**Background**

Contractors and growers have to cut coarse grass on banks, in orchards and along ditches, where a ride-on machine can tip and a person with a hand mower can slip. They need a petrol-engined mower on two rubber tracks that one person steers by radio from safe ground. It works in dust, wet clippings and rain, and travels on a small trailer.

**Goals**

- Cut a strip at least 450 mm wide.
- Set the cutting height by radio, anywhere from 30 to 130 mm, with the blade level.
- Climb a 40-degree slope, and hold itself there with the power off.
- Drive at 4 km/h on level ground.
- Press on the ground with no more than 10 kPa over the tracks' footprint, so that wet turf survives.
- Stop the tracks and the engine when a bystander hits a stop control on the machine, and when the radio signal is lost.

**Constraints**

- Yearly volume: 600 machines.
- Width: no more than 1,050 mm, for garden gates.
- Length: no more than 1,000 mm, for the trailer.
- Height: no more than 600 mm at any cutting height, to pass under low boughs.
- Mass: no more than 160 kg.
- The front must take 1,000 N when the tracks push the machine against a tree.
- Upper surfaces that invite a hand must take 250 N from a person leaning on them.
- The electrical system runs at 24 V. The users' chargers end in XT60 plugs, and must connect without opening the machine.
- Dust and rain must not reach the electrical parts.

# The design

**The loads**

I design for 147 kg. On 40 degrees the slope pulls with 147 x 9.81 x sin 40 = 927 N. Rolling resistance, taken as a tenth of the force on the ground, adds 110 N. Each track must therefore pull 519 N.

**Decisions**

1. **The engine rides on the deck and turns the blade directly.** An engine fixed to the frame would need a belt that follows the whole lift. A shaft from a lifting engine to the tracks has the same trouble, and cables don't. So a 1.5 kW generator under the flywheel feeds two batteries, and the tracks are electric. The engine is a vertical-shaft single of 5.2 kW.

2. **The tracks are 150 mm wide, with 674 mm on the ground.** That gives 1,442 N / (2 x 150 x 674 mm²) = 7.1 kPa. A 100 mm track of the same length would give 10.7 kPa and fail.

3. **The sprocket sits high at the rear.** Low down, its gearmotor would block the deck. At 219 mm above the ground, the motor's can clears the raised deck roof by 26 mm. Ten teeth at 60 mm pitch give a radius of 95.5 mm, so the slope asks for 519 N x 0.0955 m = 50 N m.
   - A 600 W brushless motor through 32:1 gives 57 N m. A ratio of 24:1 would give 43 and fail.
   - Unloaded, 4,000 rpm gives 4.5 km/h. At 4 km/h about 25 N m is left, and level ground needs 0.1 x 1,442 / 2 x 0.0955 = 7 N m.
   - A 2.5 N m spring brake on the motor holds 80 N m at the sprocket, against the slope's 44.
   - The track's two strands leave the sprocket 113 degrees apart, each with an assumed tension of 1,000 N. A 5 N m brake would add 160 / 0.0955 = 1,675 N to one of them when it closes, and together they would pull with 2,470 N. The overhang multiplies this by 3.5 at the outer output bearing, a 6006: 8.6 kN against 8.3 kN static. With the smaller brake the motor's own peak of 100 N m loads the bearing most: 1,900 N from the strands, and 6.7 kN at the bearing.

4. **Three wheels and two small rollers carry each track.** With wheels alone, the free run is 337 mm. At an assumed tension of 1,000 N it would bow by 1.07 x 337² / 8,000 = 15 mm, nearly the 18 mm height of the guide horns. Rollers in the gaps cut the longest span to 172 mm and the bow to 4 mm. They are 68 mm in diameter, so that their necks pass between the horns and the tension screw. Wheels and rollers are PA6-GF30 on sealed ball bearings. Steel sleeves take the bolts' clamping force.

5. **A screw tensions the track.** It pushes a fork that carries the front axle, with 10 mm of travel forward and 25 mm back. There is no spring, so the user has to check the tension. A 10 kg weight on the middle of the upper run, 540 mm long, should press it down by 98 x 540 / (4 x 1,000) = 13 mm, and by no less than 10 mm, to spare the output bearing.

6. **Four parallel cranks lift the deck.** A deck hinged at its rear edge, 348 mm behind the blade, would tilt by 17 degrees over the required 100 mm. Cranks of 200 mm keep it level from 20 to 150 mm.
   - Deck and engine weigh about 38 kg, which asks for 373 N x 0.2 m = 75 N m.
   - Two 1,500 N actuators on levers of at least 63 mm give 189 N m. One would give 94, too little in hand for packed clippings.
   - Their lead screws lock themselves. The rods travel 49 mm at 6 mm/s, so the full range takes 8 s.

7. **The blade sweeps a 500 mm circle, 14 mm inside the deck's sides.** It is 4 mm 42CrMo4, hardened, with lift wings. The sides reach 6 mm below it and rise at both ends as skids. Clippings leave to the rear past a rubber flap.

8. **The frame is welded tube and plate.** Two 50 x 40 x 3 rails carry the lift, and 6 mm side plates carry the gearmotors and the track shoes. The bumper is 40 x 20 x 2 tube with a section modulus of 1,380 mm³. In the middle, 1,000 N over 428 mm between bolts gives 78 MPa. At a corner, 156 mm outside the rail, it gives 113 MPa. S235 yields at 235.

9. **The electrics sit in a box behind the engine, not above it.** This keeps the machine low. Two 12 V 14 Ah batteries in series give 24 V. An XT60 socket with a sprung cap hangs under the rear cover. A fan draws air through filter guards.
   - The stop button opens the drive contactor's coil circuit, and the brakes close.
   - It also cuts the carburettor's fuel valve and the magnet that holds the flywheel brake open, and a relay earths the ignition. A broken engine lead stops the engine too.
   - The controller drops the same circuits when the signal is lost.

**Making 600 a year**

- Frame, deck, levers, track shoes, box and covers: laser-cut, folded or sawn S235, welded and painted. Bend lines and slots can change without new press tools.
- Wheels and rollers: 3,600 and 2,400 a year, enough for injection moulds. The bearing seats are bored afterwards.
- Hubs and journals: turned C45, zinc plated.
- Sprockets: laser-cut 450 HB wear plate.
- Flaps: die-cut rubber.
- Bought: engine, gearmotors, tracks, actuators, bearings, bushes, lamps, radio and switchgear.

**Cables**

- Actuator and lamp leads run inside the rails, through rubber grommets.
- Leads to the engine hang in slack loops that let the deck through its whole range.
- Plugs for different jobs on the control board don't fit each other's sockets. If the left and right drivers' plugs were alike, a swap after a repair could send the mower towards its user, and the leads could be crossed at the drivers too. So on the right every plug from the board through the driver to the motor has another shape than on the left. The drivers' plugs on the board have a pitch of 2.5 mm on the left and 2 mm on the right. Those between driver and motor have flat contacts on the left and round ones on the right. Drivers and motors come with free lead ends and get their side's plugs here, spares too. The final test must still catch a plug on the wrong lead.

**Assembly**

1. Weld and paint the frame; press in the pivot bushes.
2. Bolt on the gearmotors, hubs and sprockets.
3. Fit forks and wheels into the track beams from below, then the tension screws, then the rollers. Tighten the M20 axle bolts to 150 N m and the M12 roller bolts to 30 N m; more would crush the roller sleeves.
4. Fit the actuators and front levers.
5. Build engine, blade and rear cranks onto the deck, and raise it into the frame. A 10 mm hexagon key holds each rear journal while its bolt is tightened.
6. Level the deck with the two tie rods.
7. Bolt on the box, then fit batteries, lid, cover and lamp panel.
8. Slacken the idlers' axle bolts, lever on the tracks with the idlers drawn back, tension the tracks, and tighten the bolts again. Bolt the shoes over the sprockets, with 20 N m. Fit the bumper.

For service, the sprocket unbolts outward from its hub, and windows in the beam let spanners reach the tension screw.

**Check against the brief**

| Target | Verdict |
|---|---|
| Cut at least 450 mm | Met: 500 mm |
| Height 30 to 130 mm, level | Met: 20 to 150 mm |
| Climb 40 degrees | Torque met: 57 N m against 50. Grip must reach tan 40 = 0.84, or the 15 mm lugs must grow; that and the engine's oil supply at that angle: to be tested |
| Hold with power off | Brake met: 80 N m against 44. Grip, and the shoes that keep the tracks in the teeth: to be tested |
| 4 km/h | Met: 4.5 km/h unloaded, with 25 N m left at 4 against 7 |
| 10 kPa | Met: 7.1 kPa |
| Width 1,050, length 1,000 mm | Met: 936 and 904 mm |
| Height 600 mm | Met: 507 mm, over the engine's starter grip with the deck fully up |
| 160 kg | Met: 147 kg |
| 1,000 N at the front | Met in the bumper itself: 113 MPa at its worst place. The rivet nuts that hold it, in a 2 mm wall: to be tested |
| 250 N hand | Met at the middle of the lift's cross tube (69 MPa). Rear cover, lid, lamp panel and engine cover: to be tested |
| Stop control and signal loss | Circuits provided; to be tested |
| 24 V, XT60 | Met: two 12 V batteries in series, and a socket on the rear cover's front edge |
| Dust and rain | Missed at the choke solenoid, an open-frame one outside the box: it needs a sealed type. The orders for gearmotors, actuators and the regulator must name a protection class. Box and socket: to be tested |

**Weak spots**

- The blade has no clutch. Left to run down after a stop, it could still meet a foot, so the engine has a 5 N m flywheel brake that a spring closes when the stop circuit opens. Flywheel, crankshaft and blade have about 0.037 kg m², and from 3,000 rpm they take 0.037 x 314 / 5 = 2.3 s. The time to a standstill must be measured.
- The track wraps the sprocket by only 67 degrees, not quite two teeth. A slack track may jump when the brakes close. On a bank the mower would then run away, so a shoe over each sprocket, bolted on after the track, keeps the track in the teeth. It lets the track rise by 5 mm, where the teeth reach 22 mm past the links' feet. At the motor's peak a link pushes outward with 1,047 N x tan 20 = 381 N. Midway between the bolts that bends the shoe's two spacers with 45 MPa; at the shoe's end the nearer one takes 381 x 87 / 75 = 442 N and 104 MPa. The gap must be tested in mud.
- The deck doesn't float over bumps.
- Fully raised, the deck roof passes 3 to 4 mm under the electrical box, and 1 mm more of the rods lifts it by 200 / 63 = 3.2 mm, so the actuators' end switches must be set on each machine by that gap.

**Before release**

The blade's time to a standstill and the shoes' gap in mud must be tested first, and both hold up the release. The table's other open points must be closed before it too.

design.py (build123d, millimetres) builds the pieces and their assembly, and ends with product, the parts list, where each made piece names the folder of its shop programs. Its other words: bodies: what moves as one, the first standing still; joins: how the copies of a body hold; joints: a tree, each at 0 in the pose drawn; stops: copies that meet at the end of a range; loops: pins that close a linkage; couples: gears, screws, belts and cables; cables: drawn only; order: each copy with the way it comes from, and how far; show: about six seconds of the product at work; beside: lies by the product; in_place: wound, tied or threaded where it sits; yearly: how many are made in a year; spec: the ratings, loads, sizes and flows of such a product; drives: what moves each axis; tools: tool points with their payload; unit: two parts of one bought reducer or screw. Part 1 of 4:

FILE: design.py
"""Remote control crawler mower: two rubber tracks, a lifting deck and a petrol engine."""

import functools
import math

from build123d import *

# x runs to the machine's left, y to the rear; the blade turns about z through the origin.

SIDES = (1, -1)  # left, right
SUB = Mode.SUBTRACT
X, Y, Z = Vector(1, 0, 0), Vector(0, 1, 0), Vector(0, 0, 1)
CLEAR = {3: 3.4, 4: 4.5, 5: 5.5, 6: 6.6, 8: 9, 10: 11, 12: 13, 20: 20.5}  # clearance holes
PITCH = {3: 0.5, 4: 0.7, 5: 0.8, 6: 1, 8: 1.25, 10: 1.5, 12: 1.75, 16: 2, 20: 2.5}
SHEET, SHEET_R = 2, 2  # covers: thickness and inside bend radius
PLATE, PLATE_R = 4, 5  # frame plates
STRIP, STRIP_R = 3, 3  # deck and brackets
RIVET_NUTS = {6: (9, 13, 6.5), 8: (11, 16, 8)}  # blind rivet nuts: hole, head, threaded length
RIVET_NUT_HOLE, STAND_NUT_HOLE, RIVET_NUT_HEAD = RIVET_NUTS[8][0], RIVET_NUTS[6][0], 1.5
CLINCH = {5: (6.4, 8.7, 2), 6: (8.7, 11, 4)}  # self-clinching nuts: hole, body, height

# Frame
RAIL_X, RAIL_W, RAIL_H, RAIL_WALL, RAIL_R = 289, 40, 50, 3, 4
RAIL_TOP, RAIL_FRONT, RAIL_REAR = 267, -402, 125
RAIL_Z, RAIL_TIP = RAIL_TOP - RAIL_H / 2, RAIL_FRONT - RIVET_NUT_HEAD  # the rails' tips back the bumper
LOOM_HOLE = 22
LOOM_IN_Y, LOOM_UP_Y, LOOM_OUT_Y = 108, -26, -322  # where the cables enter and leave the rails
NOSE_W, NOSE_H, NOSE_WALL, NOSE_R = 60, 30, 2, 3  # front cross member
NOSE_Y, NOSE_Z, NOSE_HALF = RAIL_FRONT + NOSE_W / 2, RAIL_TOP - NOSE_H / 2, RAIL_X - RAIL_W / 2
CLIP_XS, CLIP_HOLE = (-155, -103, 0, 103, 155), 6
PANEL_ACCESS, LAMP_ACCESS = 25, 22  # holes for a socket in the member's underside
SIDE_X, SIDE_T, SIDE_FRONT, SIDE_BOTTOM, SIDE_TOP = 302, 6, -215, 95, 286  # side plates' inner face
TAIL_REAR, TAIL_W = 284, 25  # rear cross member; its weld to the side plate lies clear of the gearcase
TAIL_Y = TAIL_REAR - TAIL_W / 2
POST_X, POST_W, POST_D, POST_TOP = 270, 40, 20, 390  # posts that carry the box
POST_Y, POST_FOOT = TAIL_REAR + POST_D / 2, RAIL_TOP - RAIL_H
BOX_BOLT_ZS = (270, 372)
OUTRIGGER_YS, OUTRIGGER_Z, OUTRIGGER_W, OUTRIGGER_H = (-125, 60, 245), 120, 60, 40

# Running gear
TRACK_X, TRACK_W, TRACK_PITCH, TRACK_LINKS = 393, 150, 60, 31
BELT_T, LUG_H, HORN_H, TRACK_PHASE = 12, 15, 18, 8
SPINE_W, SPINE_H = 22, 4
LINK_FOOT, LINK_FLANK, POCKET_W, POCKET_TOP = 16, 20, 16, 7  # a steel link's foot and flank angle, and the teeth's way between the links
WHEEL_D, WHEEL_W, WHEEL_GROOVE_W, WHEEL_DISH, WHEEL_BORE = 120, 72, 38, 3, 41
WHEEL_WALL, WHEEL_RIBS, WHEEL_RIB_T, WHEEL_DRAFT = 4, 12, 2.6, 1
WHEEL_Z = WHEEL_D / 2 + BELT_T + LUG_H
IDLER_Y, MIDDLE_WHEEL_Y, REAR_WHEEL_Y = -332, 5, 342
WHEEL_YS = (IDLER_Y, MIDDLE_WHEEL_Y, REAR_WHEEL_Y)
AXLE_D, BEARING_D, BEARING_W, BEARING_RING, BEARING_SEAT = 20, 47, 14, 28.6, 46.9  # bearing 6204-2RS
CORD, CORD_GROOVE_W, CORD_GROOVE_D = 1.5, 2, 49.4  # an O-ring keeps each bearing from creeping when wet nylon swells
BEARING_SPAN = WHEEL_W - 2 * WHEEL_DISH
SHOULDER_PLAY = 0.5  # behind each outer ring, so that a swollen hub can't force its bearings apart
SPACER_D, SPACER_BORE = 28, 21  # the axle bolts clamp these, and are tightened to 150 N m
ROLLER_D, ROLLER_NECK, ROLLER_BORE, ROLLER_FILLET, ROLLER_RIBS, ROLLER_SPAN = 68, 24, 18, 3, 8, 165  # a bottom roller's neck passes between the track's horns and the tension bolt
ROLLER_YS, ROLLER_Z = (MIDDLE_WHEEL_Y - ROLLER_SPAN, MIDDLE_WHEEL_Y + ROLLER_SPAN), ROLLER_D / 2 + BELT_T + LUG_H
ROLLER_AXLE_D, ROLLER_BEARING_D, ROLLER_BEARING_W, ROLLER_RING = 12, 32, 10, 18.4  # bearing 6201-2RS
ROLLER_SEAT, ROLLER_SHOULDER, ROLLER_CORD_GROOVE_D = 31.9, 27.5, 34.4  # the shoulder touches the outer ring only
ROLLER_SPACER_D, ROLLER_SPACER_BORE = 16, 12.3  # the roller bolts clamp these, and are tightened to 30 N m
ROLLER_LUG_W, ROLLER_LUG_H, ROLLER_LUG_R, ROLLER_NOTCH = 60, 40, 10, 18  # lugs lap the outside of the beam's cheeks, which are notched for the spacers
BEAM_W, BEAM_TOP, BEAM_BOTTOM, BEAM_OVERHANG = 94, 155, 63, 24
BEAM_IN = BEAM_W - 2 * PLATE
BEAM_LID = (-226, 322)  # the channel's top runs between these
SPROCKET_WINDOW, SPANNER_WINDOWS, WINDOW_IN, SPANNER_SILL = (100, 294), ((-197, -177), (-140, -80)), 20, WHEEL_Z - 6  # open to the outer side
SLOT_AHEAD, SLOT_BEHIND = 10, 25  # idler's travel
FORK_W, FORK_H, FORK_BACK, FORK_NOSE, PAD_W, PAD_H = BEAM_IN - 1, 40, 74, 20, 66, 30
FORK_PLAY = 0.3  # on each side of what slides into a bent or welded fork; its bolt then draws the cheeks in
BULKHEAD_Y, BULKHEAD_T, TENSION_BOLT_L = -204, 12, 120  # the bolt passes through the front roller's groove, and a spanner reaches its head behind it
SPROCKET_Y, SPROCKET_Z, SPROCKET_TEETH, SPROCKET_T = 193, 219, 10, 12
SPROCKET_R = SPROCKET_TEETH * TRACK_PITCH / (2 * math.pi)  # at the track's cords
SPROCKET_TIP, SPROCKET_ROOT, TOOTH_R = 102, 80, 3
SHOE_T, SHOE_W, SHOE_GAP, SHOE_BOLT_R, SHOE_SPACER_D = 8, 22, 5, 136, 16  # a shoe lies over the track's spine, between the lugs and in line with the sprocket
SHOE_R, SHOE_SPACER_L = SPROCKET_R + BELT_T / 2 + SPINE_H + SHOE_GAP, TRACK_X - SHOE_T / 2 - SIDE_X - SIDE_T
GULLET = [(11, SPROCKET_ROOT, 4), (12.5, 92, 25), (20, 104)]  # half width, height, rounding: a link rolls in and bears at 20 degrees, with 0.6 of backlash
HUB_D, HUB_L, HUB_FLANGE_D, HUB_FLANGE_T, HUB_BOSS_L, HUB_PCD = 45, 56, 90, 12, 14, 68
HUB_FACE = HUB_BOSS_L + HUB_FLANGE_T
HUB_X = TRACK_X - SPROCKET_T / 2 - HUB_FACE
DRIVE_SHAFT_D, DRIVE_KEY, DRIVE_KEY_L, DRIVE_KEYWAY_TO = 25, 8, 50, 15.8  # DIN 6885: 36 MPa on the hub at the rated torque, 63 at the peak
MOTOR_D, MOTOR_OFFSET, MOTOR_LEAN, CAN_L, CAP_L = 100, 70, 13, 42, 24
GEARCASE_R, GEARCASE_T, NECK_D, MOTOR_PCD, PLANET_L, BRAKE_D, BRAKE_T = 60, 22, 90, 126, 18, 84, 17
NECK_L = HUB_X - SIDE_X - 2
SPUR_RATIO, PLANET_RATIO = 4, 8  # 57 N m at 3.4 km/h, where a slope of 45 degrees asks 54; 4.5 km/h on the level
PINION_R, SUN_D = MOTOR_OFFSET / (1 + SPUR_RATIO), 10  # pitch sizes

# Lift
FRONT_PIVOT_Y, REAR_PIVOT_Y, PIVOT_Z = -284, 8, RAIL_Z
SLEEVE_D, SLEEVE_L, BUSH_D, JOURNAL_D, JOURNAL_BORE = 25, 42, 18, 15.96, 12.2  # the front pivot bolts clamp the journals, and are tightened to 40 N m
JOURNAL_L, PIVOT_HOLE = SLEEVE_L + 4, 12.5  # 2 of side play beyond the bushes, and 0.5 round the bolt, for the welded levers
LEVER_GAP, REAR_JOURNAL_L = JOURNAL_L + 2 * FORK_PLAY, SLEEVE_L + 2.4
CRANK_T, FRONT_CRANK_T, CRANK_HUB_R, CRANK_END_R, CRANK_KNEE, KNEE_R = 6, 8, 17, 12, (172, -8), 9
ARM_L, ARM_DROOP = 200, 20  # pivot to deck hanger, degrees below level
LEVER_LEAN, LEVER_PIN_R, LEVER_TUBE_R, LEVER_W = 7, 68, 123, 30
TUBE_D, TUBE_WALL, TUBE_HALF = 20, 2, 323
PIN_HOLE = 8.1
HANGER_BUSH = (15, 17, 23, 9)  # bore, seat, flange, length
HANGER_D, HANGER_BORE, HANGER_L, HANGER_COLLAR, HANGER_PLAY = 14.97, 8.2, 17, 6, 0.7  # the journals that the deck hangs on
INNER_LEVER_X = RAIL_X - LEVER_GAP / 2 - FRONT_CRANK_T / 2
OUTER_LEVER_X = RAIL_X + LEVER_GAP / 2 + CRANK_T / 2
TIE_X, CLEVIS_W, CLEVIS_L, CLEVIS_SLOT, TIE_D, TIE_THREAD = 249.5, 16, 48, 32, 8, 30  # clevis DIN 71752 G 8 x 32
TIE_L = REAR_PIVOT_Y - FRONT_PIVOT_Y - 2 * (CLEVIS_SLOT + 2)
COLLAR_D, COLLAR_BORE, JOURNAL_HEAD = 24, 10.5, 2  # the head stays 4.8 clear of the track
JOURNAL_SOCKET, JOURNAL_SOCKET_L, JOURNAL_PILOT, JOURNAL_PILOT_L = 10.1, 12, 10.3, 15  # for a 10 mm hexagon key, ISO 2936, with chip room below
COLLAR_L = RAIL_X - REAR_JOURNAL_L / 2 - TIE_X - CRANK_T / 2
ACTUATOR_Y, ACTUATOR_EYE_W, EAR_T, EAR_GAP = -68, 20, 5, 21
ACTUATOR_ROD_D, ACTUATOR_MOTOR_D, ACTUATOR_MOTOR_UP = 18, 48, 38
ADAPTER_D, ADAPTER_BORE, ADAPTER_NOSE, ADAPTER_TAIL, ADAPTER_SPAN = 26, 18.1, 13, 25, 18
PIN_SPACER_D, PIN_SPACER_BORE, PIN_SPACER_L = 14, 8.5, 9.5
CUT_RANGE = (20, 150)  # blade above the ground; at the lowest the deck has swung 48 forward, and is still 8 behind the bumper's face

# Deck and cutter
DECK_TOP, DECK_HALF, DECK_FRONT, DECK_REAR, FRONT_LIP = 155, 268, -368, 348, 32
DECK_KNEE, DECK_FALL, REAR_LIP = 235, 9, 28  # the roof falls to the rear outlet, and so passes under the box
DECK_SKIRT, SKID_YS = 67, (-258, 262)  # the sides reach 6 below the blade, and rise to both ends as skids
DECK_HOLE, SEAT_D, SEAT_T, ENGINE_PCD, ENGINE_BOLT_ANGLES = 60, 240, 6, 203, (90, 210, 330)
ENGINE_Z = DECK_TOP + SEAT_T
LUG_T, LUG_R, LUG_BASE = 8, 13, 60
FLAP_HALF, FLAP_T = 262, 4
FLAP, REAR_FLAP = (146, 135, 75), (130, 120, 25)  # heights of top, studs and hem; the rear one trails at low cuts, and is too short to fold into the blade
FLAP_STUD_XS, FLAP_SLIT_XS, FLAP_SLIT_W, FLAP_STRIP_W = (-220, -110, 0, 110, 220), (-165, -55, 55, 165), 3, 20
BLADE_D, BLADE_W, BLADE_T, BLADE_BOLT_R, BLADE_EDGE, BLADE_BEVEL = 500, 50, 4, 30, 130, 30
WING_END, WING_L, WING_Y, WING_W, WING_ANGLE, WING_R, WING_FILLET = 242, 70, 42, 22, 30, 8, 12
BLADE_TIP = BLADE_D / 2 - 1.5
CRANKSHAFT_D, CRANKSHAFT_L, BLADE_KEY, BLADE_KEY_L, BLADE_KEYWAY_TO = 25, 62, 8, 40, 15.8  # the short mower shaft, from the mounting face; key DIN 6885
BLADE_HUB_D, BLADE_HUB_L, BLADE_FLANGE_D, BLADE_FLANGE_T = 44, 50, 80, 14
CUT_HEIGHT = ENGINE_Z - CRANKSHAFT_L - 1 - BLADE_T  # as drawn; the centre bolt draws the hub up to the shaft's shoulder
EXHAUST_DOWN = 45  # the deflector sends the gas forward and down onto the deck's nose, below the lamps' conduit at every cut
SOLENOID_X, SOLENOID_Y, SOLENOID_Z, SOLENOID_W, SOLENOID_L, SOLENOID_SCREWS = 166, 180, 268, 30, 56, 30
CHOKE_ROD_D, CHOKE_FROM, CHOKE_TO, CHOKE_HOOK, CHOKE_R, CHOKE_STROKE, CHOKE_ENGAGED = 4, 128, -32, 22, 6, 10, 10

# Bumper and lamps
BUMPER_D, BUMPER_H, BUMPER_WALL, BUMPER_HALF, BUMPER_R, BUMPER_TAIL = 20, 40, 2, 455, 75, 12
BUMPER_Y = RAIL_TIP - BUMPER_D / 2
BUMPER_BOLT_XS = (-258, -214, 214, 258)
CRUSH_D, CRUSH_CHAMFER = 14, 1.2  # sleeves that keep the bolts from crushing the bumper, welded in and dressed flush
PANEL_FLOOR, PANEL_SHOULDER, PANEL_HALF, PANEL_RISE, PANEL_D = 119, 166, 290, 83, 46
PANEL_Y = RAIL_FRONT + NOSE_R + STRIP  # behind the grilles, which stand on the flat of the front member
PANEL_BOLT_X, PANEL_BOLT_Y = 101, -376
GRILLE_FOOT, GRILLE_SLOTS, GRILLE_SLOT_H, GRILLE_PITCH = 262, 4, 8, 15
LAMP_X, LAMP_Y, LAMP_SCREW_Z = 210, -357, 47

# Rear cover
COVER_TOP, COVER_HALF, COVER_FRONT, COVER_REAR, COVER_LIP, COVER_R = 405, 297, 105, 292, 20, 48
NOTCH_HALF, NOTCH_Y, NOTCH_R = 187, 167, 10
SOCKET_X, SOCKET_Z, SOCKET_SCREWS, SOCKET_CUT, TAB_W, TAB_L = -218, 345, 42, (26, 16), 63, 80
STAND_W, STAND_REACH, STAND_FOOT = 20, 16, 28
STAND_Z = RAIL_TOP + RIVET_NUT_HEAD
STAND_H = COVER_TOP - SHEET - RIVET_NUT_HEAD - STAND_Z
FRONT_STAND, REAR_STAND = (283, 120), (250, 270)

# Electrical box
BOX_HALF, BOX_BOTTOM, BOX_REAR, BOX_SILL, BOX_RIM = 293.5, 205, 463.5, 50, 16
BOX_FRONT = POST_Y + POST_D / 2 + RIVET_NUT_HEAD
BOX_TOP, FLOOR, WALL = COVER_TOP - SHEET, BOX_BOTTOM + SHEET, BOX_FRONT + SHEET
LID_FRONT, LID_FOLD, LID_REAR, LID_SLOPE, LID_HEM, LID_LIP = 301, 385, BOX_REAR + SHEET, 47, 225, 14
LID_RELIEF = 6.5  # the lips stop short of the cross bends
LID_KNEE = COVER_TOP - (LID_REAR - LID_FOLD) * math.tan(math.radians(LID_SLOPE))
HINGE_X, HINGE_Y, HINGE_Z, HINGE_W, HINGE_LEAF, HINGE_T = 183, 298.5, 408, 48, 34, 4.5
HINGE_STUDS, HINGE_STUD_AT, LID_OPEN = 28, 24, 105
LID_SCREW_Z, PULL_W, PULL_L = 238, 120, 22
SEAL_W, SEAL_T, SEAL_GAP = 10, 3, 2  # foam tape between the lid and the box's ends
STOP_Y, PANEL_HOLE = 346, 22.3  # 22 mm control devices, IEC 60947-5-1
SELECTOR_X, METER_X, SLOPE_DOWN, METER_CUT = -183, -57, 46, (56, 27)
AERIAL_Y, AERIAL_Z = 330, 369
# The box's inside
GROMMET_XS, GROMMET_Z, GROMMET_HOLE, BUNDLE_D = (228, -228, -85, 70), 358, 30, 22.2
BATTERY_W, BATTERY_L, BATTERY_H, BATTERY_GAP, BATTERY_X, BATTERY_Y = 99, 151, 98, 6.4, 149, 384.5
CLAMP_W, CLAMP_EAR = 36, 20
BREAKER_X, BREAKER_Y, DIN_L, DIN_SCREWS, CAGE_Z = 9, 392, 62, 50, 26
BUSBAR_X, BUSBAR_Y, BUSBAR_SCREWS, BUSBAR_POSTS, BUSBAR_H = -205, 364, 116, (40, 20, 0, -20, -40), 26
BOARD_X, BOARD_Y, BOARD_W, BOARD_D, BOARD_T, BOARD_EDGE, STANDOFF_L = -83, 405, 110, 100, 1.6, 5, 10
BOARD_Z, BOARD_R, RECEIVER_POST = BOX_BOTTOM + STANDOFF_L, 3, 30
DRIVER_L, DRIVER_W, DRIVER_H, DRIVER_SCREWS = 112, 74, 40, 124
FLOOR_DRIVER, WALL_DRIVER = (-215, 418), (-188, 285)
RELAY_XS, RELAY_Z, RELAY_SCREWS = (-72, 2), 268, 54
REGULATOR_X, REGULATOR_Z, REGULATOR_SCREWS = -10, 345, 96
DRAIN_D, DRAIN_X, DRAIN_Y = 6, 272, 340
FUSE_X, FUSE_Z, FUSE_L, FUSE_EYE = -125, 386, 30, 14
MIDI_X, MIDI_Z, MIDI_SCREWS, MIDI_POSTS = 122, 380, 62, 30  # the generator's fuse, DIN 72581
PLUGS = {"supply": (36, 43), "left lift": (21, 43), "engine": (0, 43), "lamps": (-21, 43), "right lift": (-36, 43), "contactor": (46, 28), "starter": (29, 28),
         "lid": (0, 28), "fan": (-44, 28), "receiver": (10, 14), "left driver": (-10, 14), "right driver": (-30, 14)}  # on the control board
FAN_Y, FAN_Z, FAN_S, FAN_T, FAN_SCREWS, FAN_BORE = 380, 298, 80, 25, 71.5, 76.4
GUARD_S, GUARD_T, GUARD_SEAT, MAT_T = 86, 11, 2, 5  # louvred filter guards over the inlet and the outlet

# Transmitter, which lies on the ground behind the machine
RADIO_Y, RADIO_W, RADIO_D, RADIO_H, STICK_X, STICK_WELL_D, STICK_WELL_H = 610, 206, 106, 44, 73, 46, 8
BAR_D, BAR_FOOT_X, BAR_X, BAR_Y, BAR_H = 8, 87, 112, 39, 42


def polar(r, degrees):
    return Vector(r * math.cos(math.radians(degrees)), r * math.sin(math.radians(degrees)))


HANGER = polar(ARM_L, -ARM_DROOP)  # y and z from a crank's pivot
LEVER_PIN, LEVER_TUBE = polar(LEVER_PIN_R, 90 + LEVER_LEAN), polar(LEVER_TUBE_R, 90 + LEVER_LEAN)
HANGER_Z, PIN_Z = PIVOT_Z + HANGER.Y, PIVOT_Z + LEVER_PIN.Y
FRONT_PIN_Y, REAR_PIN_Y = FRONT_PIVOT_Y + LEVER_PIN.X, REAR_PIVOT_Y + LEVER_PIN.X
ROD_EYE = ACTUATOR_Y - FRONT_PIN_Y - ADAPTER_SPAN  # actuator, pin to pin as drawn
HANGERS = [(INNER_LEVER_X - FRONT_CRANK_T / 2, FRONT_PIVOT_Y + HANGER.X), (TIE_X - CRANK_T / 2, REAR_PIVOT_Y + HANGER.X)]  # crank's inner face, y
LUG_BACK = HANGER_COLLAR + HANGER_PLAY + 1  # from a crank to its lug, with the bush's flange between
COVER_SCREWS = [(s * x, y) for x, y in ((FRONT_STAND[0], FRONT_STAND[1] + STAND_REACH), (REAR_STAND[0] - STAND_REACH, REAR_STAND[1])) for s in SIDES]
STAND_BOLTS = [(s * x, y) for x, y in ((FRONT_STAND[0], FRONT_STAND[1] - STAND_REACH), (REAR_STAND[0] + STAND_REACH, REAR_STAND[1])) for s in SIDES]
BOARD_HOLES = [(i * (BOARD_W / 2 - BOARD_EDGE), j * (BOARD_D / 2 - BOARD_EDGE)) for j in (-1, 1) for i in SIDES]
FAN_HOLES = [(i * FAN_SCREWS / 2, j * FAN_SCREWS / 2) for i in SIDES for j in SIDES]
MOTOR_BOLTS = [polar(MOTOR_PCD / 2, 45 + 90 * k) for k in range(4)]
SHOE_BOLTS = [polar(SHOE_BOLT_R, a) for a in (58, 90)]  # y and z from the sprocket's middle
SHOE_HOLES = [(SPROCKET_Y + p.X, SPROCKET_Z + p.Y) for p in SHOE_BOLTS]
FLOOR_STUDS = [(x + s * span / 2, y) for x, y, span in ((*FLOOR_DRIVER, DRIVER_SCREWS), (BREAKER_X, BREAKER_Y, DIN_SCREWS), (BUSBAR_X, BUSBAR_Y, BUSBAR_SCREWS)) for s in SIDES]
WALL_STUDS = [(x + s * span / 2, z) for x, z, span in ((*WALL_DRIVER, DRIVER_SCREWS), *[(x, RELAY_Z, RELAY_SCREWS) for x in RELAY_XS], (MIDI_X, MIDI_Z, MIDI_SCREWS)) for s in SIDES] + [(FUSE_X, FUSE_Z - FUSE_EYE)]
REGULATOR_STUDS = [(REGULATOR_X + s * REGULATOR_SCREWS / 2, REGULATOR_Z) for s in SIDES]
HINGE_STUD_XS = [s * HINGE_X + i * HINGE_STUDS / 2 for s in SIDES for i in SIDES]
SLOPE = Plane((0, LID_FOLD, COVER_TOP), X, (0, math.sin(math.radians(LID_SLOPE)), math.cos(math.radians(LID_SLOPE))))  # the lid's sloping face


# ---------------------------------------------------------------- features


def outline(points):
    """A face through corners (u, v), or (u, v, radius) where they are rounded."""
    face = Face(Wire.make_polygon([(p[0], p[1]) for p in points]))
    for u, v, r in (p for p in points if len(p) == 3 and p[2]):
        face = face.fillet_2d(r, [face.vertices().sort_by_distance((u, v, 0))[0]])
    return face if face.normal_at().Z > 0 else -face


def both_hands(points):
    """These corners, and then their mirror images."""
    return points + [(-x, *rest) for x, *rest in points[::-1] if x]


def folded(line, t, r):
    """The section of a sheet, t thick and bent at radius r, that lies to the left of the line."""
    near = [Vector(p) for p in line]
    ways = [(b - a).normalized() for a, b in zip(near, near[1:])]
    left = [Z.cross(w) for w in ways]
    far = [p + (m + n) * (t / (1 + m.dot(n))) for p, m, n in zip(near, left[:1] + left, left + left[-1:])]
    turns = [a.cross(b).Z > 0 for a, b in zip(ways, ways[1:])]
    near_r, far_r = [0, *(r + t * k for k in turns), 0], [0, *(r + t * (not k) for k in turns), 0]
    return outline([(p.X, p.Y, q) for p, q in zip(near + far[::-1], near_r + far_r[::-1])])


def link(a, ra, b, rb):
    """Adds two circles and the web between their tangents to the sketch."""
    a, b = Vector(a), Vector(b)
    way, lean = math.degrees(math.atan2((b - a).Y, (b - a).X)), math.degrees(math.acos((ra - rb) / (b - a).length))
    corners = [a + polar(ra, way - lean), b + polar(rb, way - lean), b + polar(rb, way + lean), a + polar(ra, way + lean)]
    add(outline([(p.X, p.Y) for p in corners]))
    for centre, r in ((a, ra), (b, rb)):
        with Locations(centre):
            Circle(r)


def holes(d, *places):
    """Cuts round holes out of the sketch."""
    with Locations(*places):
        Circle(d / 2, mode=SUB)


def at(point, way=Z, x_way=None):
    """The place whose z axis runs along way."""
    way = Vector(way)
    return Plane(point, x_way or (Y if abs(way.X) > 0.9 else X), way).location


def block(x0, x1, y0, y1, z0, z1, r=0, mode=Mode.ADD):
    """Adds a block between these faces, its edges rounded by r."""
    solid = Solid.make_box(x1 - x0, y1 - y0, z1 - z0, Plane((x0, y0, z0)))
    add(solid.fillet(r, solid.edges()) if r else solid, mode=mode)


def peg(start, way, d, length, mode=Mode.ADD):
    """Adds a cylinder that runs from start along way."""
    add(Solid.make_cylinder(d / 2, length, Plane(at(start, way))), mode=mode)


def across(y):
    """A sketch plane at y with x and z as its axes; it faces forward."""
    return Plane.XZ.offset(-y)


def turned(profile):
    """The solid that a profile of (radius, z) corners gives about z."""
    with BuildPart() as piece:
        with BuildSketch(Plane.XZ):
            add(outline(profile))
        revolve(axis=Axis.Z)
    return piece.part


def box_tube(plane, w, h, wall, r, length):
    """A length of rectangular tube that stands on the plane."""
    with BuildPart() as tube:
        with BuildSketch(plane):
            RectangleRounded(w, h, r)
            RectangleRounded(w - 2 * wall, h - 2 * wall, r - wall, mode=SUB)
        extrude(amount=length)
    return tube.part


def ring_profile(d, bore, length, edge=0.3):
    r, b = d / 2, bore / 2
    return [(b + edge, 0), (r - edge, 0), (r, edge), (r, length - edge), (r - edge, length), (b + edge, length), (b, length - edge), (b, edge)]


# ---------------------------------------------------------------- frame


def make_rail_left():
    with BuildPart() as rail:
        add(box_tube(across(RAIL_REAR), RAIL_W, RAIL_H, RAIL_WALL, RAIL_R, RAIL_REAR - RAIL_TIP))
        for y in (FRONT_PIVOT_Y, REAR_PIVOT_Y):
            peg((-RAIL_W / 2, y, 0), X, SLEEVE_D, RAIL_W, SUB)
        for y in (LOOM_IN_Y, LOOM_OUT_Y):
            peg((0, y, 0), -X, LOOM_HOLE, RAIL_W, SUB)
        peg((0, LOOM_UP_Y, 0), Z, LOOM_HOLE, RAIL_H, SUB)
        peg((STAND_BOLTS[0][0] - RAIL_X, STAND_BOLTS[0][1], 0), Z, STAND_NUT_HOLE, RAIL_H, SUB)
    return rail.part


def make_rail_right():
    with BuildPart() as rail:
        add(mirror(make_rail_left(), Plane.YZ, mode=Mode.PRIVATE))
    return rail.part


NOSE_HOLES = [(s * x, y - NOSE_Y, CLEAR[d], access) for x, y, d, access in ((PANEL_BOLT_X, PANEL_BOLT_Y, 10, PANEL_ACCESS), (LAMP_X, LAMP_Y, 8, LAMP_ACCESS)) for s in SIDES]


def make_front_member():
    with BuildPart() as member:
        add(box_tube(Plane.YZ.offset(-NOSE_HALF), NOSE_W, NOSE_H, NOSE_WALL, NOSE_R, 2 * NOSE_HALF))
        for x in BUMPER_BOLT_XS:
            peg((x, 0, 0), -Y, RIVET_NUT_HOLE, NOSE_W, SUB)
        for x in CLIP_XS:
            peg((x, 0, 0), Y, CLIP_HOLE, NOSE_W, SUB)
        for x, y, top, bottom in NOSE_HOLES:
            peg((x, y, 0), Z, top, NOSE_H, SUB)
            peg((x, y, 0), -Z, bottom, NOSE_H, SUB)
    return member.part


def make_rear_member():
    with BuildPart() as member:
        add(box_tube(Plane.YZ.offset(-SIDE_X), TAIL_W, RAIL_H, RAIL_WALL, RAIL_R, 2 * SIDE_X))
        for x, y in STAND_BOLTS[2:]:
            peg((x, y - TAIL_Y, 0), Z, STAND_NUT_HOLE, RAIL_H, SUB)
    return member.part


def make_box_post():
    with BuildPart() as post:
        add(box_tube(Plane.XY, POST_W, POST_D, NOSE_WALL, NOSE_R, POST_TOP - POST_FOOT))
        for z in BOX_BOLT_ZS:
            peg((0, 0, z - POST_FOOT), Y, RIVET_NUT_HOLE, POST_D, SUB)
    return post.part


def make_side_plate():
    under, rear = RAIL_TOP - RAIL_H, TAIL_REAR + 6
    with BuildPart() as plate:
        with BuildSketch(Plane.YZ):
            add(outline([(SIDE_FRONT, under), (SIDE_FRONT, 160, 10), (-170, SIDE_BOTTOM, 10), (rear, SIDE_BOTTOM, 8), (rear, RAIL_TOP + 6),
                         (SPROCKET_Y + 87, 345, 12), (SPROCKET_Y - 13, 370, 12), (RAIL_REAR + 20, SIDE_TOP, 10), (RAIL_REAR, RAIL_TOP - 4), (RAIL_REAR, under)]))
            holes(NECK_D + 0.4, (SPROCKET_Y, SPROCKET_Z))  # gearmotor's pilot
            holes(8, *SHOE_HOLES)  # M8, for the track shoe
            holes(CLEAR[8], *[Vector(SPROCKET_Y, SPROCKET_Z) + p.rotate(Axis.Z, 90 + MOTOR_LEAN) for p in MOTOR_BOLTS])
            holes(52, (MIDDLE_WHEEL_Y, WHEEL_Z))  # a socket reaches the middle wheel's nut here
        extrude(amount=SIDE_T)
    return plate.part


OUTRIGGER_L = TRACK_X - BEAM_W / 2 - SIDE_X - SIDE_T


def make_outrigger():
    return box_tube(Plane.YZ, OUTRIGGER_W, OUTRIGGER_H, RAIL_WALL, RAIL_R, OUTRIGGER_L)


def make_track_beam_left():
    half, knee = BEAM_W / 2, BEAM_TOP - PLATE - PLATE_R - 5
    nose, tail = IDLER_Y - SLOT_AHEAD - BEAM_OVERHANG, REAR_WHEEL_Y + BEAM_OVERHANG
    with BuildPart() as beam:
        with BuildSketch(across(tail)):
            add(folded([(half, BEAM_BOTTOM), (half, BEAM_TOP), (-half, BEAM_TOP), (-half, BEAM_BOTTOM)], PLATE, PLATE_R))
        extrude(amount=tail - nose)
        with BuildSketch(Plane.YZ):
            add(outline([(nose, BEAM_BOTTOM, 20), (tail, BEAM_BOTTOM, 20), (tail, WHEEL_Z + 15, 20), (BEAM_LID[1], knee), (BEAM_LID[1], BEAM_TOP + 1),
                         (BEAM_LID[0], BEAM_TOP + 1), (BEAM_LID[0], knee), (nose, WHEEL_Z + 22, 20)]))
            holes(CLEAR[AXLE_D], (MIDDLE_WHEEL_Y, WHEEL_Z), (REAR_WHEEL_Y, WHEEL_Z))
            holes(ROLLER_NOTCH, *[(y, ROLLER_Z) for y in ROLLER_YS])
            with Locations((IDLER_Y + (SLOT_BEHIND - SLOT_AHEAD) / 2, WHEEL_Z)):
                SlotCenterToCenter(SLOT_AHEAD + SLOT_BEHIND, CLEAR[AXLE_D], mode=SUB)
        extrude(amount=BEAM_W, both=True, mode=Mode.INTERSECT)
        for window in SPANNER_WINDOWS:  # at the tension bolt's locknut, and at its head
            block(WINDOW_IN, BEAM_W, *window, SPANNER_SILL, BEAM_TOP + 10, mode=SUB)
        block(-WINDOW_IN, BEAM_W, *SPROCKET_WINDOW, knee, BEAM_TOP + 10, mode=SUB)
    return beam.part


def make_track_beam_right():
    with BuildPart() as beam:
        add(mirror(make_track_beam_left(), Plane.YZ, mode=Mode.PRIVATE))
    return beam.part


def make_bulkhead():
    half, low, high, corner = BEAM_IN / 2, BEAM_BOTTOM + 6 - WHEEL_Z, BEAM_TOP - PLATE - WHEEL_Z, PLATE_R + 3
    with BuildPart() as plate:
        with BuildSketch(across(BULKHEAD_T / 2)):
            add(outline([(-half, low), (half, low), (half, high - corner), (half - corner, high), (corner - half, high), (-half, high - corner)]))
            holes(12, (0, 0))  # M12
        extrude(amount=BULKHEAD_T)
    return plate.part


def make_roller_lug():
    with BuildPart() as lug:
        with BuildSketch():
            RectangleRounded(ROLLER_LUG_W, ROLLER_LUG_H, ROLLER_LUG_R)
            holes(CLEAR[ROLLER_AXLE_D], (0, 0))
        extrude(amount=PLATE)
    return lug.part


SLEEVE_PROFILE = ring_profile(SLEEVE_D, BUSH_D, SLEEVE_L, 0.5)


def make_pivot_sleeve():
    return turned(SLEEVE_PROFILE)


def make_actuator_ear():
    rise = PIN_Z - RAIL_TOP
    with BuildPart() as ear:
        with BuildSketch(Plane.YZ):
            add(outline([(-15, -rise), (22, -rise), (13, 13, 11), (-13, 13, 11)]))
            holes(PIN_HOLE + 0.2, (0, 0))
        extrude(amount=EAR_T / 2, both=True)
    return ear.part


# ---------------------------------------------------------------- running gear

TRACK_WHEELS = [(Vector(IDLER_Y, WHEEL_Z), (WHEEL_D + BELT_T) / 2), (Vector(SPROCKET_Y, SPROCKET_Z), SPROCKET_R), (Vector(REAR_WHEEL_Y, WHEEL_Z), (WHEEL_D + BELT_T) / 2)]


def track_runs():
    """The three straight runs of the track's cords, top run first: start, end and the angle of the outward normal."""
    runs = []
    for (a, ra), (b, rb) in zip(TRACK_WHEELS, TRACK_WHEELS[1:] + TRACK_WHEELS[:1]):
        out = math.degrees(math.atan2((b - a).Y, (b - a).X) + math.acos((ra - rb) / (b - a).length))
        runs.append((a + polar(ra, out), b + polar(rb, out), out))
    return runs


def track_places(shift):
    """A place at each pitch of the track: x across it, y along it (to the rear on the top run), z outward from the cords."""
    runs, legs = track_runs(), []
    for k, (a, b, out) in enumerate(runs):
        centre, r = TRACK_WHEELS[(k + 1) % 3]
        legs += [((b - a).length, a, 0, out), (r * math.radians((out - runs[(k + 1) % 3][2]) % 360), centre, r, out)]
    loop, places = sum(leg[0] for leg in legs), []
    for i in range(TRACK_LINKS):
        s = (legs[0][0] + TRACK_PHASE + (i + shift) * loop / TRACK_LINKS) % loop
        for length, start, r, out in legs:
            if s <= length:
                break
            s -= length
        out -= math.degrees(s / r) if r else 0
        p = start + (polar(r, out) if r else polar(s, out - 90))
        places.append(Location((0, p.X, p.Y), (out - 90, 0, 0)))
    return places


def track_loop(grow):
    runs, edges = track_runs(), []
    for k, (a, b, out) in enumerate(runs):
        (centre, r), then = TRACK_WHEELS[(k + 1) % 3], runs[(k + 1) % 3][2]
        edges.append(Edge.make_line(a + polar(grow, out), b + polar(grow, out)))
        edges.append(Edge.make_three_point_arc(*[centre + polar(r + grow, out - f * ((out - then) % 360)) for f in (0, 0.5, 1)]))
    return Face(Wire(edges))


def make_track():
    face = BELT_T / 2
    crown = [(18, -7), (38, -8), (53, -13), (69, -17), (69, -7), (56, -1), (49, 7), (48, 19), (36, 20), (33, 8), (18, 7)]
    waist = [(14, -12), (37, -13), (52, -18), (73, -22), (73, -2), (60, 4), (54, 10), (52, 24), (32, 25), (29, 13), (14, 12)]
    foot = [(12, -26), (37, -27), (52, -28), (74.5, -29), (74.5, 20), (68, 23), (62, 26), (56, 29), (28, 29), (22, 27), (12, 26)]
    with BuildPart() as lug:
        for z, corners in ((face - 6.5, foot), (face + 6, waist), (face + LUG_H, crown)):
            with BuildSketch(Plane.XY.offset(z)):
                add(outline(corners))
        loft(ruled=True)
    root, top = SPROCKET_ROOT - SPROCKET_R, POCKET_TOP + 0.5
    back = LINK_FOOT / 2 + (top - root) * math.tan(math.radians(LINK_FLANK))
    with BuildPart() as steel_link:  # the bar whose flanks the sprocket pushes, between two guide horns
        with BuildSketch(Plane.YZ):
            add(outline(both_hands([(back, top), (LINK_FOOT / 2, root, 4)])))
        extrude(amount=POCKET_W / 2, both=True)
        with BuildSketch(Plane.YZ.offset(POCKET_W / 2), Plane.YZ.offset(-POCKET_W / 2 - 9)):
            add(outline([(-14, -2), (-5, -face - HORN_H), (5, -face - HORN_H), (14, -2)]))
        extrude(amount=9)
    with BuildPart() as track:
        with BuildSketch(Plane.YZ):
            add(track_loop(face))
            add(track_loop(-face), mode=SUB)
        extrude(amount=TRACK_W / 2, both=True)
        with BuildSketch(Plane.YZ):
            add(track_loop(face + SPINE_H))
            add(track_loop(face), mode=SUB)
        extrude(amount=SPINE_W / 2, both=True)
        with BuildSketch(Plane.YZ):
            add(track_loop(POCKET_TOP))
        extrude(amount=POCKET_W / 2, both=True, mode=SUB)
        add([steel_link.part.moved(p) for p in track_places(0)] + [lug.part.moved(p) for p in track_places(0.5)]
            + [lug.part.moved(p * Rot(0, 0, 180)) for p in track_places(0)], clean=False)
        add(Solid.make_box(2 * TRACK_W, 1000, 10, Plane((-TRACK_W, -500, -10))), mode=SUB, clean=False)  # the ground flattens the lugs
    return track.part


def wheel_outside(d, neck_d, root_r=0):
    """Half of a wheel's outside, from the bottom of the groove to the tread's edge."""
    r, neck, g = d / 2, neck_d / 2, WHEEL_GROOVE_W / 2
    return [(neck, g - 4, root_r), (neck + 3, g - 1, root_r), (r - 1, g), (r, g + 1), (r, WHEEL_W / 2 - 1), (r - 1, WHEEL_W / 2)]


def twin_wheel(outside, bore, seat_d, bearing_w, cord_groove_d, ribs):
    """Two ribbed treads that straddle the track's horns, each over a bearing seat. bore runs from the seat's shoulder to the middle."""
    r, w, dish, seat, web = max(outside)[0], WHEEL_W / 2, BEARING_SPAN / 2, seat_d / 2, WHEEL_GROOVE_W / 2 + WHEEL_WALL - 0.5
    shoulder, groove = dish - bearing_w - SHOULDER_PLAY, dish - (bearing_w - CORD_GROOVE_W) / 2
    half = [*outside, (r - WHEEL_WALL + 0.3, w), (r - WHEEL_WALL, web, 1.5), (seat + WHEEL_WALL, web, 1.5), (seat + WHEEL_WALL - 0.2, dish),
            (seat + 0.5, dish), (seat, dish - 0.5), (seat, groove), (cord_groove_d / 2, groove), (cord_groove_d / 2, groove - CORD_GROOVE_W), (seat, groove - CORD_GROOVE_W),
            (seat, shoulder), *bore]
    with BuildPart() as rib:
        with BuildSketch(Plane.XY.offset(web - 1)):
            with Locations(((seat + r) / 2, 0)):
                Rectangle(r - seat - WHEEL_WALL, WHEEL_RIB_T)
        extrude(amount=dish - web, taper=WHEEL_DRAFT)
    with BuildPart() as wheel:
        add(turned(half + [(a, -b, *round_) for a, b, *round_ in half[::-1] if b]))
        with PolarLocations(0, ribs):
            add([rib.part, rib.part.rotate(Axis.X, 180)])
    return wheel.part


BEARING_SPACER_L, AXLE_SPACER_L = BEARING_SPAN - 2 * BEARING_W, (BEAM_IN - BEARING_SPAN) / 2 - FORK_PLAY
IDLER_SPACER_L = (FORK_W - BEARING_SPAN) / 2 - PLATE - FORK_PLAY
ROLLER_SLEEVE_L, ROLLER_SPACER_L = BEARING_SPAN - 2 * ROLLER_BEARING_W, (BEAM_W - BEARING_SPAN) / 2 - FORK_PLAY
WHEEL_OUTSIDE, ROLLER_OUTSIDE = wheel_outside(WHEEL_D, WHEEL_BORE + 2 * WHEEL_WALL), wheel_outside(ROLLER_D, ROLLER_NECK, ROLLER_FILLET)


def make_wheel():
    bore = [(WHEEL_BORE / 2 + 0.3, BEARING_SPACER_L / 2 - SHOULDER_PLAY), (WHEEL_BORE / 2, 0)]
    return twin_wheel(WHEEL_OUTSIDE, bore, BEARING_SEAT, BEARING_W, CORD_GROOVE_D, WHEEL_RIBS)


def make_bottom_roller():
    r, mouth, ring = ROLLER_BORE / 2, ROLLER_SHOULDER / 2, ROLLER_SLEEVE_L / 2
    bore = [(mouth, ring - SHOULDER_PLAY), (mouth - 0.2, ring - 2, ROLLER_FILLET), (r + 0.2, ring - 6.5, ROLLER_FILLET), (r, 0)]
    return twin_wheel(ROLLER_OUTSIDE, bore, ROLLER_SEAT, ROLLER_BEARING_W, ROLLER_CORD_GROOVE_D, ROLLER_RIBS)


def make_roller_sleeve():
    return turned(ring_profile(ROLLER_SPACER_D, ROLLER_SPACER_BORE, ROLLER_SLEEVE_L))


def make_roller_spacer():
    return turned(ring_profile(ROLLER_SPACER_D, ROLLER_SPACER_BORE, ROLLER_SPACER_L))


def make_bearing_spacer():
    return turned(ring_profile(SPACER_D, SPACER_BORE, BEARING_SPACER_L))


def spacer_profile(length):
    """An axle's spacer, chamfered outside to find its way in between the cheeks."""
    profile = ring_profile(SPACER_D, SPACER_BORE, length)
    profile[3:5] = ring_profile(SPACER_D, SPACER_BORE, length, 1)[3:5]
    return profile


def make_axle_spacer():
    return turned(spacer_profile(AXLE_SPACER_L))


def make_idler_spacer():
    return turned(spacer_profile(IDLER_SPACER_L))


def make_tension_fork():
    half = FORK_W / 2
    with BuildPart() as fork:
        with BuildSketch():
            add(folded([(half, -FORK_NOSE), (half, FORK_BACK), (-half, FORK_BACK), (-half, -FORK_NOSE)], PLATE, PLATE_R))
        extrude(amount=FORK_H / 2, both=True)
        chamfer(fork.edges().filter_by(Axis.X).group_by(Axis.Y)[0], 8)
        peg((-half, 0, 0), X, CLEAR[AXLE_D], FORK_W, SUB)
    return fork.part


def make_tension_pad():
    """Welded across the fork's back, it carries the tension bolt's push out to the legs."""
    with BuildPart() as pad:
        with BuildSketch(Plane.XZ):
            RectangleRounded(PAD_W, PAD_H, 3)
        extrude(amount=-BULKHEAD_T)
    return pad.part


def make_sprocket():
    with BuildPart() as sprocket:
        with BuildSketch() as plate:
            Circle(SPROCKET_TIP)
            with PolarLocations(0, SPROCKET_TEETH, -90):
                add(outline(both_hands(GULLET)), mode=SUB)
            fillet([v for v in plate.vertices() if Vector(v).length > SPROCKET_TIP - 0.01], TOOTH_R)
            for k in range(5):  # windows that shed mud
                SlotArc(CenterArc((0, 0), 59, 72 * k - 17, 34), 18, mode=SUB)
            holes(HUB_D + 0.3, (0, 0))
            holes(CLEAR[8], *[polar(HUB_PCD / 2, 45 + 90 * k) for k in range(4)])
        extrude(amount=SPROCKET_T)
    return sprocket.part


def make_track_shoe():
    """It keeps the track's links in the sprocket's teeth."""
    with BuildPart() as shoe:
        with BuildSketch():
            SlotArc(CenterArc((0, 0), SHOE_R + SHOE_W / 2, 50, 48), SHOE_W)
            with Locations(*SHOE_BOLTS):
                Circle(11)
            holes(CLEAR[8], *SHOE_BOLTS)
        extrude(amount=SHOE_T / 2, both=True)
    return shoe.part


def make_shoe_spacer():
    return turned(ring_profile(SHOE_SPACER_D, CLEAR[8], SHOE_SPACER_L))


def sprocket_hub_profile():
    b, r, f, top = DRIVE_SHAFT_D / 2, HUB_D / 2, HUB_FLANGE_D / 2, HUB_FACE
    return [(b + 0.5, 0), (r - 1, 0), (r, 1), (r, HUB_BOSS_L), (f - 1, HUB_BOSS_L), (f, HUB_BOSS_L + 1), (f, top - 1), (f - 1, top), (r, top),
            (r, HUB_L - 1), (r - 1, HUB_L), (b + 0.5, HUB_L), (b, HUB_L - 0.5), (b, 0.5)]


def make_sprocket_hub():
    with BuildPart() as hub:
        add(turned(sprocket_hub_profile()))
        block(0, DRIVE_KEYWAY_TO, -DRIVE_KEY / 2, DRIVE_KEY / 2, 0, HUB_L, mode=SUB)
        for k in range(4):
            peg(polar(HUB_PCD / 2, 45 + 90 * k), Z, 8, HUB_FACE, SUB)  # M8
    return hub.part


# The gearmotor's pieces: the mounting face is z = 0, the output runs along +z, the motor lies at +x.
# A spur stage in the case drives the sun of a planetary stage in the neck. Gears are drawn as their pitch circles, and the planets as part of their carrier
SHAFT_SEAT = HUB_X - SIDE_X


def make_gearcase():
    r = NECK_D / 2
    with BuildPart() as case:
        with BuildSketch():
            link((0, 0), GEARCASE_R, (MOTOR_OFFSET, 0), MOTOR_D / 2)
            with Locations(*MOTOR_BOLTS):
                Circle(8)
        extrude(amount=-GEARCASE_T)
        for a in range(-75, 76, 25):  # ribs and bolt bosses round the motor's flange
            peg(Vector(MOTOR_OFFSET, 0) + polar(MOTOR_D / 2 - 1.5, a), -Z, 8, GEARCASE_T - 2)
        peg((0, 0, -GEARCASE_T), -Z, 30, 8)  # boss for the spur wheel's shaft
        add(turned([(0, 0), (r, 0), (r, SIDE_T + 1), (r - 4, SIDE_T + 2), (r - 4, NECK_L - 4), (r - 8, NECK_L), (0, NECK_L)]))
        with PolarLocations(r - 4, 12), Locations((0, 0, NECK_L / 2)):
            Box(7, 5, NECK_L - 12)  # the neck's ribs
        for x, room in ((0, PINION_R * SPUR_RATIO + 1), (MOTOR_OFFSET, PINION_R + 1)):
            peg((x, 0, -3), -Z, 2 * room, GEARCASE_T - 6, SUB)
            peg((x, 0, -3), -Z, 12.1, GEARCASE_T + 2, SUB)
        peg((0, 0, -3), Z, SUN_D * (PLANET_RATIO - 1), PLANET_L + 3, SUB)  # ring gear
        peg((0, 0, PLANET_L), Z, 55, NECK_L, SUB)  # seats of the two 6006 bearings and the lip seal
        for p in MOTOR_BOLTS:
            peg(p, -Z, 8, 18, SUB)  # M8
    return case.part


def make_reducer_wheel():
    r, back = PINION_R * SPUR_RATIO - 0.1, 3.1 - GEARCASE_T
    return turned([(0, back - 7), (6, back - 7), (6, back), (12, back), (12, -14), (r - 8, -14), (r - 8, -18), (r, -18), (r, -4), (r - 8, -4), (r - 8, -8), (SUN_D / 2, -8), (SUN_D / 2, PLANET_L - 3.1), (0, PLANET_L - 3.1)])


def make_output_bearing():
    return turned(ring_profile(55, 30.06, 13, 1))


def make_output_seal():
    return turned([(16, 0), (17.5, 0), (18.5, 5), (25.5, 5), (25.5, 0), (27.5, 0), (27.5, 7), (16.5, 7), (16.5, 5), (14.7, 1.5)])  # the lip is stretched over the shaft

def make_output_shaft():
    r, end, carrier = DRIVE_SHAFT_D / 2, SHAFT_SEAT + HUB_L - 1, SUN_D * (PLANET_RATIO - 1) / 2 - 0.2
    with BuildPart() as shaft:
        add(turned([(0, 0), (carrier, 0), (carrier, PLANET_L - 1), (18, PLANET_L - 1), (18, PLANET_L), (15, PLANET_L), (15, SHAFT_SEAT), (r, SHAFT_SEAT), (r, end - 0.5), (r - 0.5, end), (0, end)]))
        peg((0, 0, 0), Z, SUN_D + 0.1, PLANET_L - 3, SUB)
        peg((0, 0, end), -Z, 10, 26, SUB)  # M10
        with BuildSketch(Plane.YZ.offset(r - 4)):
            with Locations((0, SHAFT_SEAT + HUB_L / 2)):
                SlotOverall(DRIVE_KEY_L, DRIVE_KEY, rotation=90)
        extrude(amount=DRIVE_KEY, mode=SUB)
    return shaft.part


def make_motor_stator():
    with BuildPart() as stator:
        add(turned([(46, 0), (MOTOR_D / 2 - 1, 0), (MOTOR_D / 2 - 1, -CAN_L), (46, -CAN_L), (46, 5 - CAN_L), (26, 5 - CAN_L), (26, -5), (46, -5)]))
        with PolarLocations(36, 12), Locations((0, 0, -CAN_L / 2)):
            Box(16, 6, CAN_L - 8, mode=SUB)  # winding slots
    return stator.part


def make_motor_rotor():
    pinion, disc, end = PINION_R - 0.1, -CAN_L - 5, -CAN_L - BRAKE_T - 2.5
    return turned([(0, 18), (pinion, 18), (pinion, 4), (6, 4), (6, -5), (25, -5), (25, 5 - CAN_L), (6, 5 - CAN_L), (6, disc), (36, disc), (36, disc - 2), (6, disc - 2), (6, end), (0, end)])


def make_motor_brake():
    r, back = BRAKE_D / 2, -BRAKE_T - 2.5
    return turned([(20, -2.5), (r, -2.5), (r, back), (6.05, back), (6.05, -7.2), (37, -7.2), (37, -4.8), (20, -4.8)])


def make_motor_cap():
    r, floor = MOTOR_D / 2, -BRAKE_T - 2.5
    with BuildPart() as cap:
        add(turned([(46, 0), (r, 0), (r, -14), (r - 1, -14), (r - 1, -15), (r, -15), (r, 2 - CAP_L), (r - 2, -CAP_L), (r - 5, -CAP_L), (r - 5, floor - 2), (14, floor - 2), (14, -CAP_L), (0, -CAP_L),
                    (0, floor - 0.5), (7, floor - 0.5), (7, floor), (46, floor)]))
        with PolarLocations(29.5, 12), Locations((0, 0, floor - 2.5)):
            Box(33, 2.5, 3)  # cooling ribs
    return cap.part


def make_key(width, height, length):
    with BuildPart() as key:
        with BuildSketch():
            SlotOverall(length, width)
        extrude(amount=height)
        chamfer(key.faces().filter_by(Axis.Z).edges(), 0.3)
    return key.part


# ---------------------------------------------------------------- lift


def crank_arm():
    """Sketches the long arm, which dips to pass under the drive motor."""
    knee = Vector(CRANK_KNEE).rotate(Axis.Z, -ARM_DROOP)
    link((0, 0), CRANK_HUB_R, knee, KNEE_R)
    link(knee, KNEE_R, HANGER, CRANK_END_R)


def make_front_crank():
    with BuildPart() as crank:
        with BuildSketch(Plane.YZ):
            crank_arm()
            link((0, 0), CRANK_HUB_R, LEVER_TUBE, LEVER_W / 2)
            holes(PIVOT_HOLE, (0, 0))
            holes(8, HANGER)  # M8
            holes(PIN_HOLE, LEVER_PIN)
            holes(TUBE_D + 0.2, LEVER_TUBE)
        extrude(amount=FRONT_CRANK_T / 2, both=True)
    return crank.part


def make_outer_lever():
    with BuildPart() as lever:
        with BuildSketch(Plane.YZ):
            link((0, 0), CRANK_HUB_R, LEVER_TUBE, LEVER_W / 2)
            holes(PIVOT_HOLE, (0, 0))
            holes(8, LEVER_PIN)  # M8
            holes(TUBE_D + 0.2, LEVER_TUBE)
        extrude(amount=CRANK_T / 2, both=True)
    return lever.part


def make_rear_crank():
    with BuildPart() as crank:
        with BuildSketch(Plane.YZ):
            crank_arm()
            link((0, 0), CRANK_HUB_R, LEVER_PIN, CRANK_END_R)
            holes(10.2, (0, 0))
            holes(PIN_HOLE, LEVER_PIN, HANGER)
        extrude(amount=CRANK_T / 2, both=True)
    return crank.part


def make_cross_tube():
    with BuildPart() as tube:
        with BuildSketch(Plane.YZ):
            Circle(TUBE_D / 2)
            holes(TUBE_D - 2 * TUBE_WALL, (0, 0))
        extrude(amount=TUBE_HALF, both=True)
    return tube.part


FRONT_JOURNAL_PROFILE = ring_profile(JOURNAL_D, JOURNAL_BORE, JOURNAL_L)
REAR_JOURNAL_END = REAR_JOURNAL_L + JOURNAL_HEAD
REAR_JOURNAL_PROFILE = [(5.4, 0), *FRONT_JOURNAL_PROFILE[1:3], (JOURNAL_D / 2, REAR_JOURNAL_L), (COLLAR_D / 2, REAR_JOURNAL_L), (COLLAR_D / 2, REAR_JOURNAL_END - 0.8),
                        (COLLAR_D / 2 - 0.8, REAR_JOURNAL_END), (5, REAR_JOURNAL_END), (5, 0.4)]  # M10 through
HANGER_PROFILE = [*ring_profile(HANGER_BUSH[2], HANGER_BORE, HANGER_COLLAR)[:5], (HANGER_D / 2, HANGER_COLLAR), *ring_profile(HANGER_D, HANGER_BORE, HANGER_L)[3:]]
ADAPTER_PROFILE = [(r, z - ADAPTER_TAIL) for r, z in ring_profile(ADAPTER_D, ADAPTER_BORE, ADAPTER_TAIL + ADAPTER_NOSE, 0.5)]


def make_front_journal():
    return turned(FRONT_JOURNAL_PROFILE)


def make_rear_journal():
    """A hexagon key holds it while the crank's bolt is tightened or undone."""
    head = Plane.XY.offset(REAR_JOURNAL_END)
    with BuildPart() as journal:
        add(turned(REAR_JOURNAL_PROFILE))
        with Locations(head):
            Hole(JOURNAL_PILOT / 2, JOURNAL_PILOT_L)
        with BuildSketch(head):
            RegularPolygon(JOURNAL_SOCKET / 2, 6, major_radius=False)
        extrude(amount=-JOURNAL_SOCKET_L, mode=SUB)
    return journal.part


def make_hanger_journal():
    """An M8 bolt clamps it to a crank, and the deck's bush turns on it."""
    return turned(HANGER_PROFILE)


def make_crank_spacer():
    return turned(ring_profile(COLLAR_D, COLLAR_BORE, COLLAR_L))


def make_pin_spacer():
    return turned(ring_profile(PIN_SPACER_D, PIN_SPACER_BORE, PIN_SPACER_L))


def make_rod_adapter():
    with BuildPart() as adapter:
        add(turned(ADAPTER_PROFILE))
        peg((-ADAPTER_D / 2, 0, 0), X, PIN_HOLE, ADAPTER_D, SUB)
        peg((-ADAPTER_D / 2, 0, -ADAPTER_SPAN), X, 6.1, ADAPTER_D, SUB)
    return adapter.part


def make_tie_rod():
    with BuildPart() as rod:
        Cylinder(TIE_D / 2, TIE_L)  # M8 at both ends
    return rod.part


def make_clevis():
    with BuildPart() as clevis:
        with BuildSketch(Plane.YZ):
            add(outline([(-8, -10, 5), (8, -10, 5), (8, CLEVIS_SLOT + 4), (-8, CLEVIS_SLOT + 4)]))
            holes(PIN_HOLE, (0, 0))
        extrude(amount=CLEVIS_W / 2, both=True)
        peg((0, 0, CLEVIS_SLOT), Z, 14, CLEVIS_L - CLEVIS_SLOT)
        block(-4, 4, -8, 8, -10, CLEVIS_SLOT, mode=SUB)
        peg((0, 0, CLEVIS_SLOT), Z, TIE_D, CLEVIS_L, SUB)  # M8
    return clevis.part


# The actuator's pieces: the rear pin is the origin, the rod runs forward.
GEARBOX_FROM, GEARBOX_TO, ACTUATOR_TUBE_END = -17, -47, -148


def make_actuator_housing():
    with BuildPart() as housing:
        for start, end, inset in ((0, 14, 0), (14, 15, 0.6), (15, 23, 0), (23, 24, 0.6), (24, GEARBOX_FROM - GEARBOX_TO, 0)):  # the gear case: three castings and their joints
            with BuildSketch(across(GEARBOX_FROM - start)):
                link((0, 0), 19 - inset, (0, ACTUATOR_MOTOR_UP), ACTUATOR_MOTOR_D / 2 + 0.5 - inset)
            extrude(amount=end - start)
        chamfer(housing.faces().sort_by(Axis.Y)[-1].edges(), 3)
        for s in SIDES:  # its screws, and their bosses beside the tube
            peg((s * 14, GEARBOX_FROM, ACTUATOR_MOTOR_UP - 8), Y, 6, 2.5)
            peg((s * 16, GEARBOX_TO, 10), -Y, 7, 24)
        with BuildSketch(Plane.YZ):
            add(outline([(GEARBOX_FROM - 1, -10), (10, -10, 9), (10, 10, 9), (GEARBOX_FROM - 1, 10)]))
            holes(PIN_HOLE, (0, 0))
        extrude(amount=ACTUATOR_EYE_W / 2, both=True)
        block(-3, 3, -11, 11, -11, 11, mode=SUB)
        with BuildSketch(across(GEARBOX_TO)):
            RectangleRounded(30, 27, 7)
        extrude(amount=GEARBOX_TO - ACTUATOR_TUBE_END)
        block(-17, 17, ACTUATOR_TUBE_END, ACTUATOR_TUBE_END + 12, -15, 15, 3)  # wiper collar
        peg((0, ACTUATOR_TUBE_END, 0), -Y, ACTUATOR_ROD_D + 4, 3)
        for x in (-12, 12):
            for z in (-10, 10):
                peg((x, ACTUATOR_TUBE_END + 1, z), -Y, 5, 3)
        peg((0, GEARBOX_TO, 0), -Y, ACTUATOR_ROD_D + 0.1, 120, SUB)
        peg((0, GEARBOX_TO + 1, 0), -Y, 10, 96)  # lead screw
        with BuildSketch(across(GEARBOX_FROM + 10)):  # cable gland
            with Locations((0, ACTUATOR_MOTOR_UP + 12)):
                RegularPolygon(7, 6)
        extrude(amount=12)
    return housing.part


def make_actuator_motor():
    r = ACTUATOR_MOTOR_D / 2
    with BuildPart() as motor:
        add(turned([(0, 0), (r, 0), (r, 5), (r - 0.6, 5), (r - 0.6, 6), (r, 6), (r, 74), (r - 0.6, 74), (r - 0.6, 75), (r, 75), (r, 77), (r - 2, 79), (12, 79), (9, 85), (0, 85)]))
        for s in SIDES:  # the heads of its tie screws
            peg((0, s * 18, 79), Z, 6, 2.5)
    return motor.part


def make_actuator_rod():
    with BuildPart() as rod:
        peg((0, -80, 0), -Y, ACTUATOR_ROD_D, ROD_EYE + 7 - 80)
        peg((0, -80, 0), -Y, 10.1, 100, SUB)
        peg((-10, -ROD_EYE, 0), X, 6.1, 20, SUB)
    return rod.part
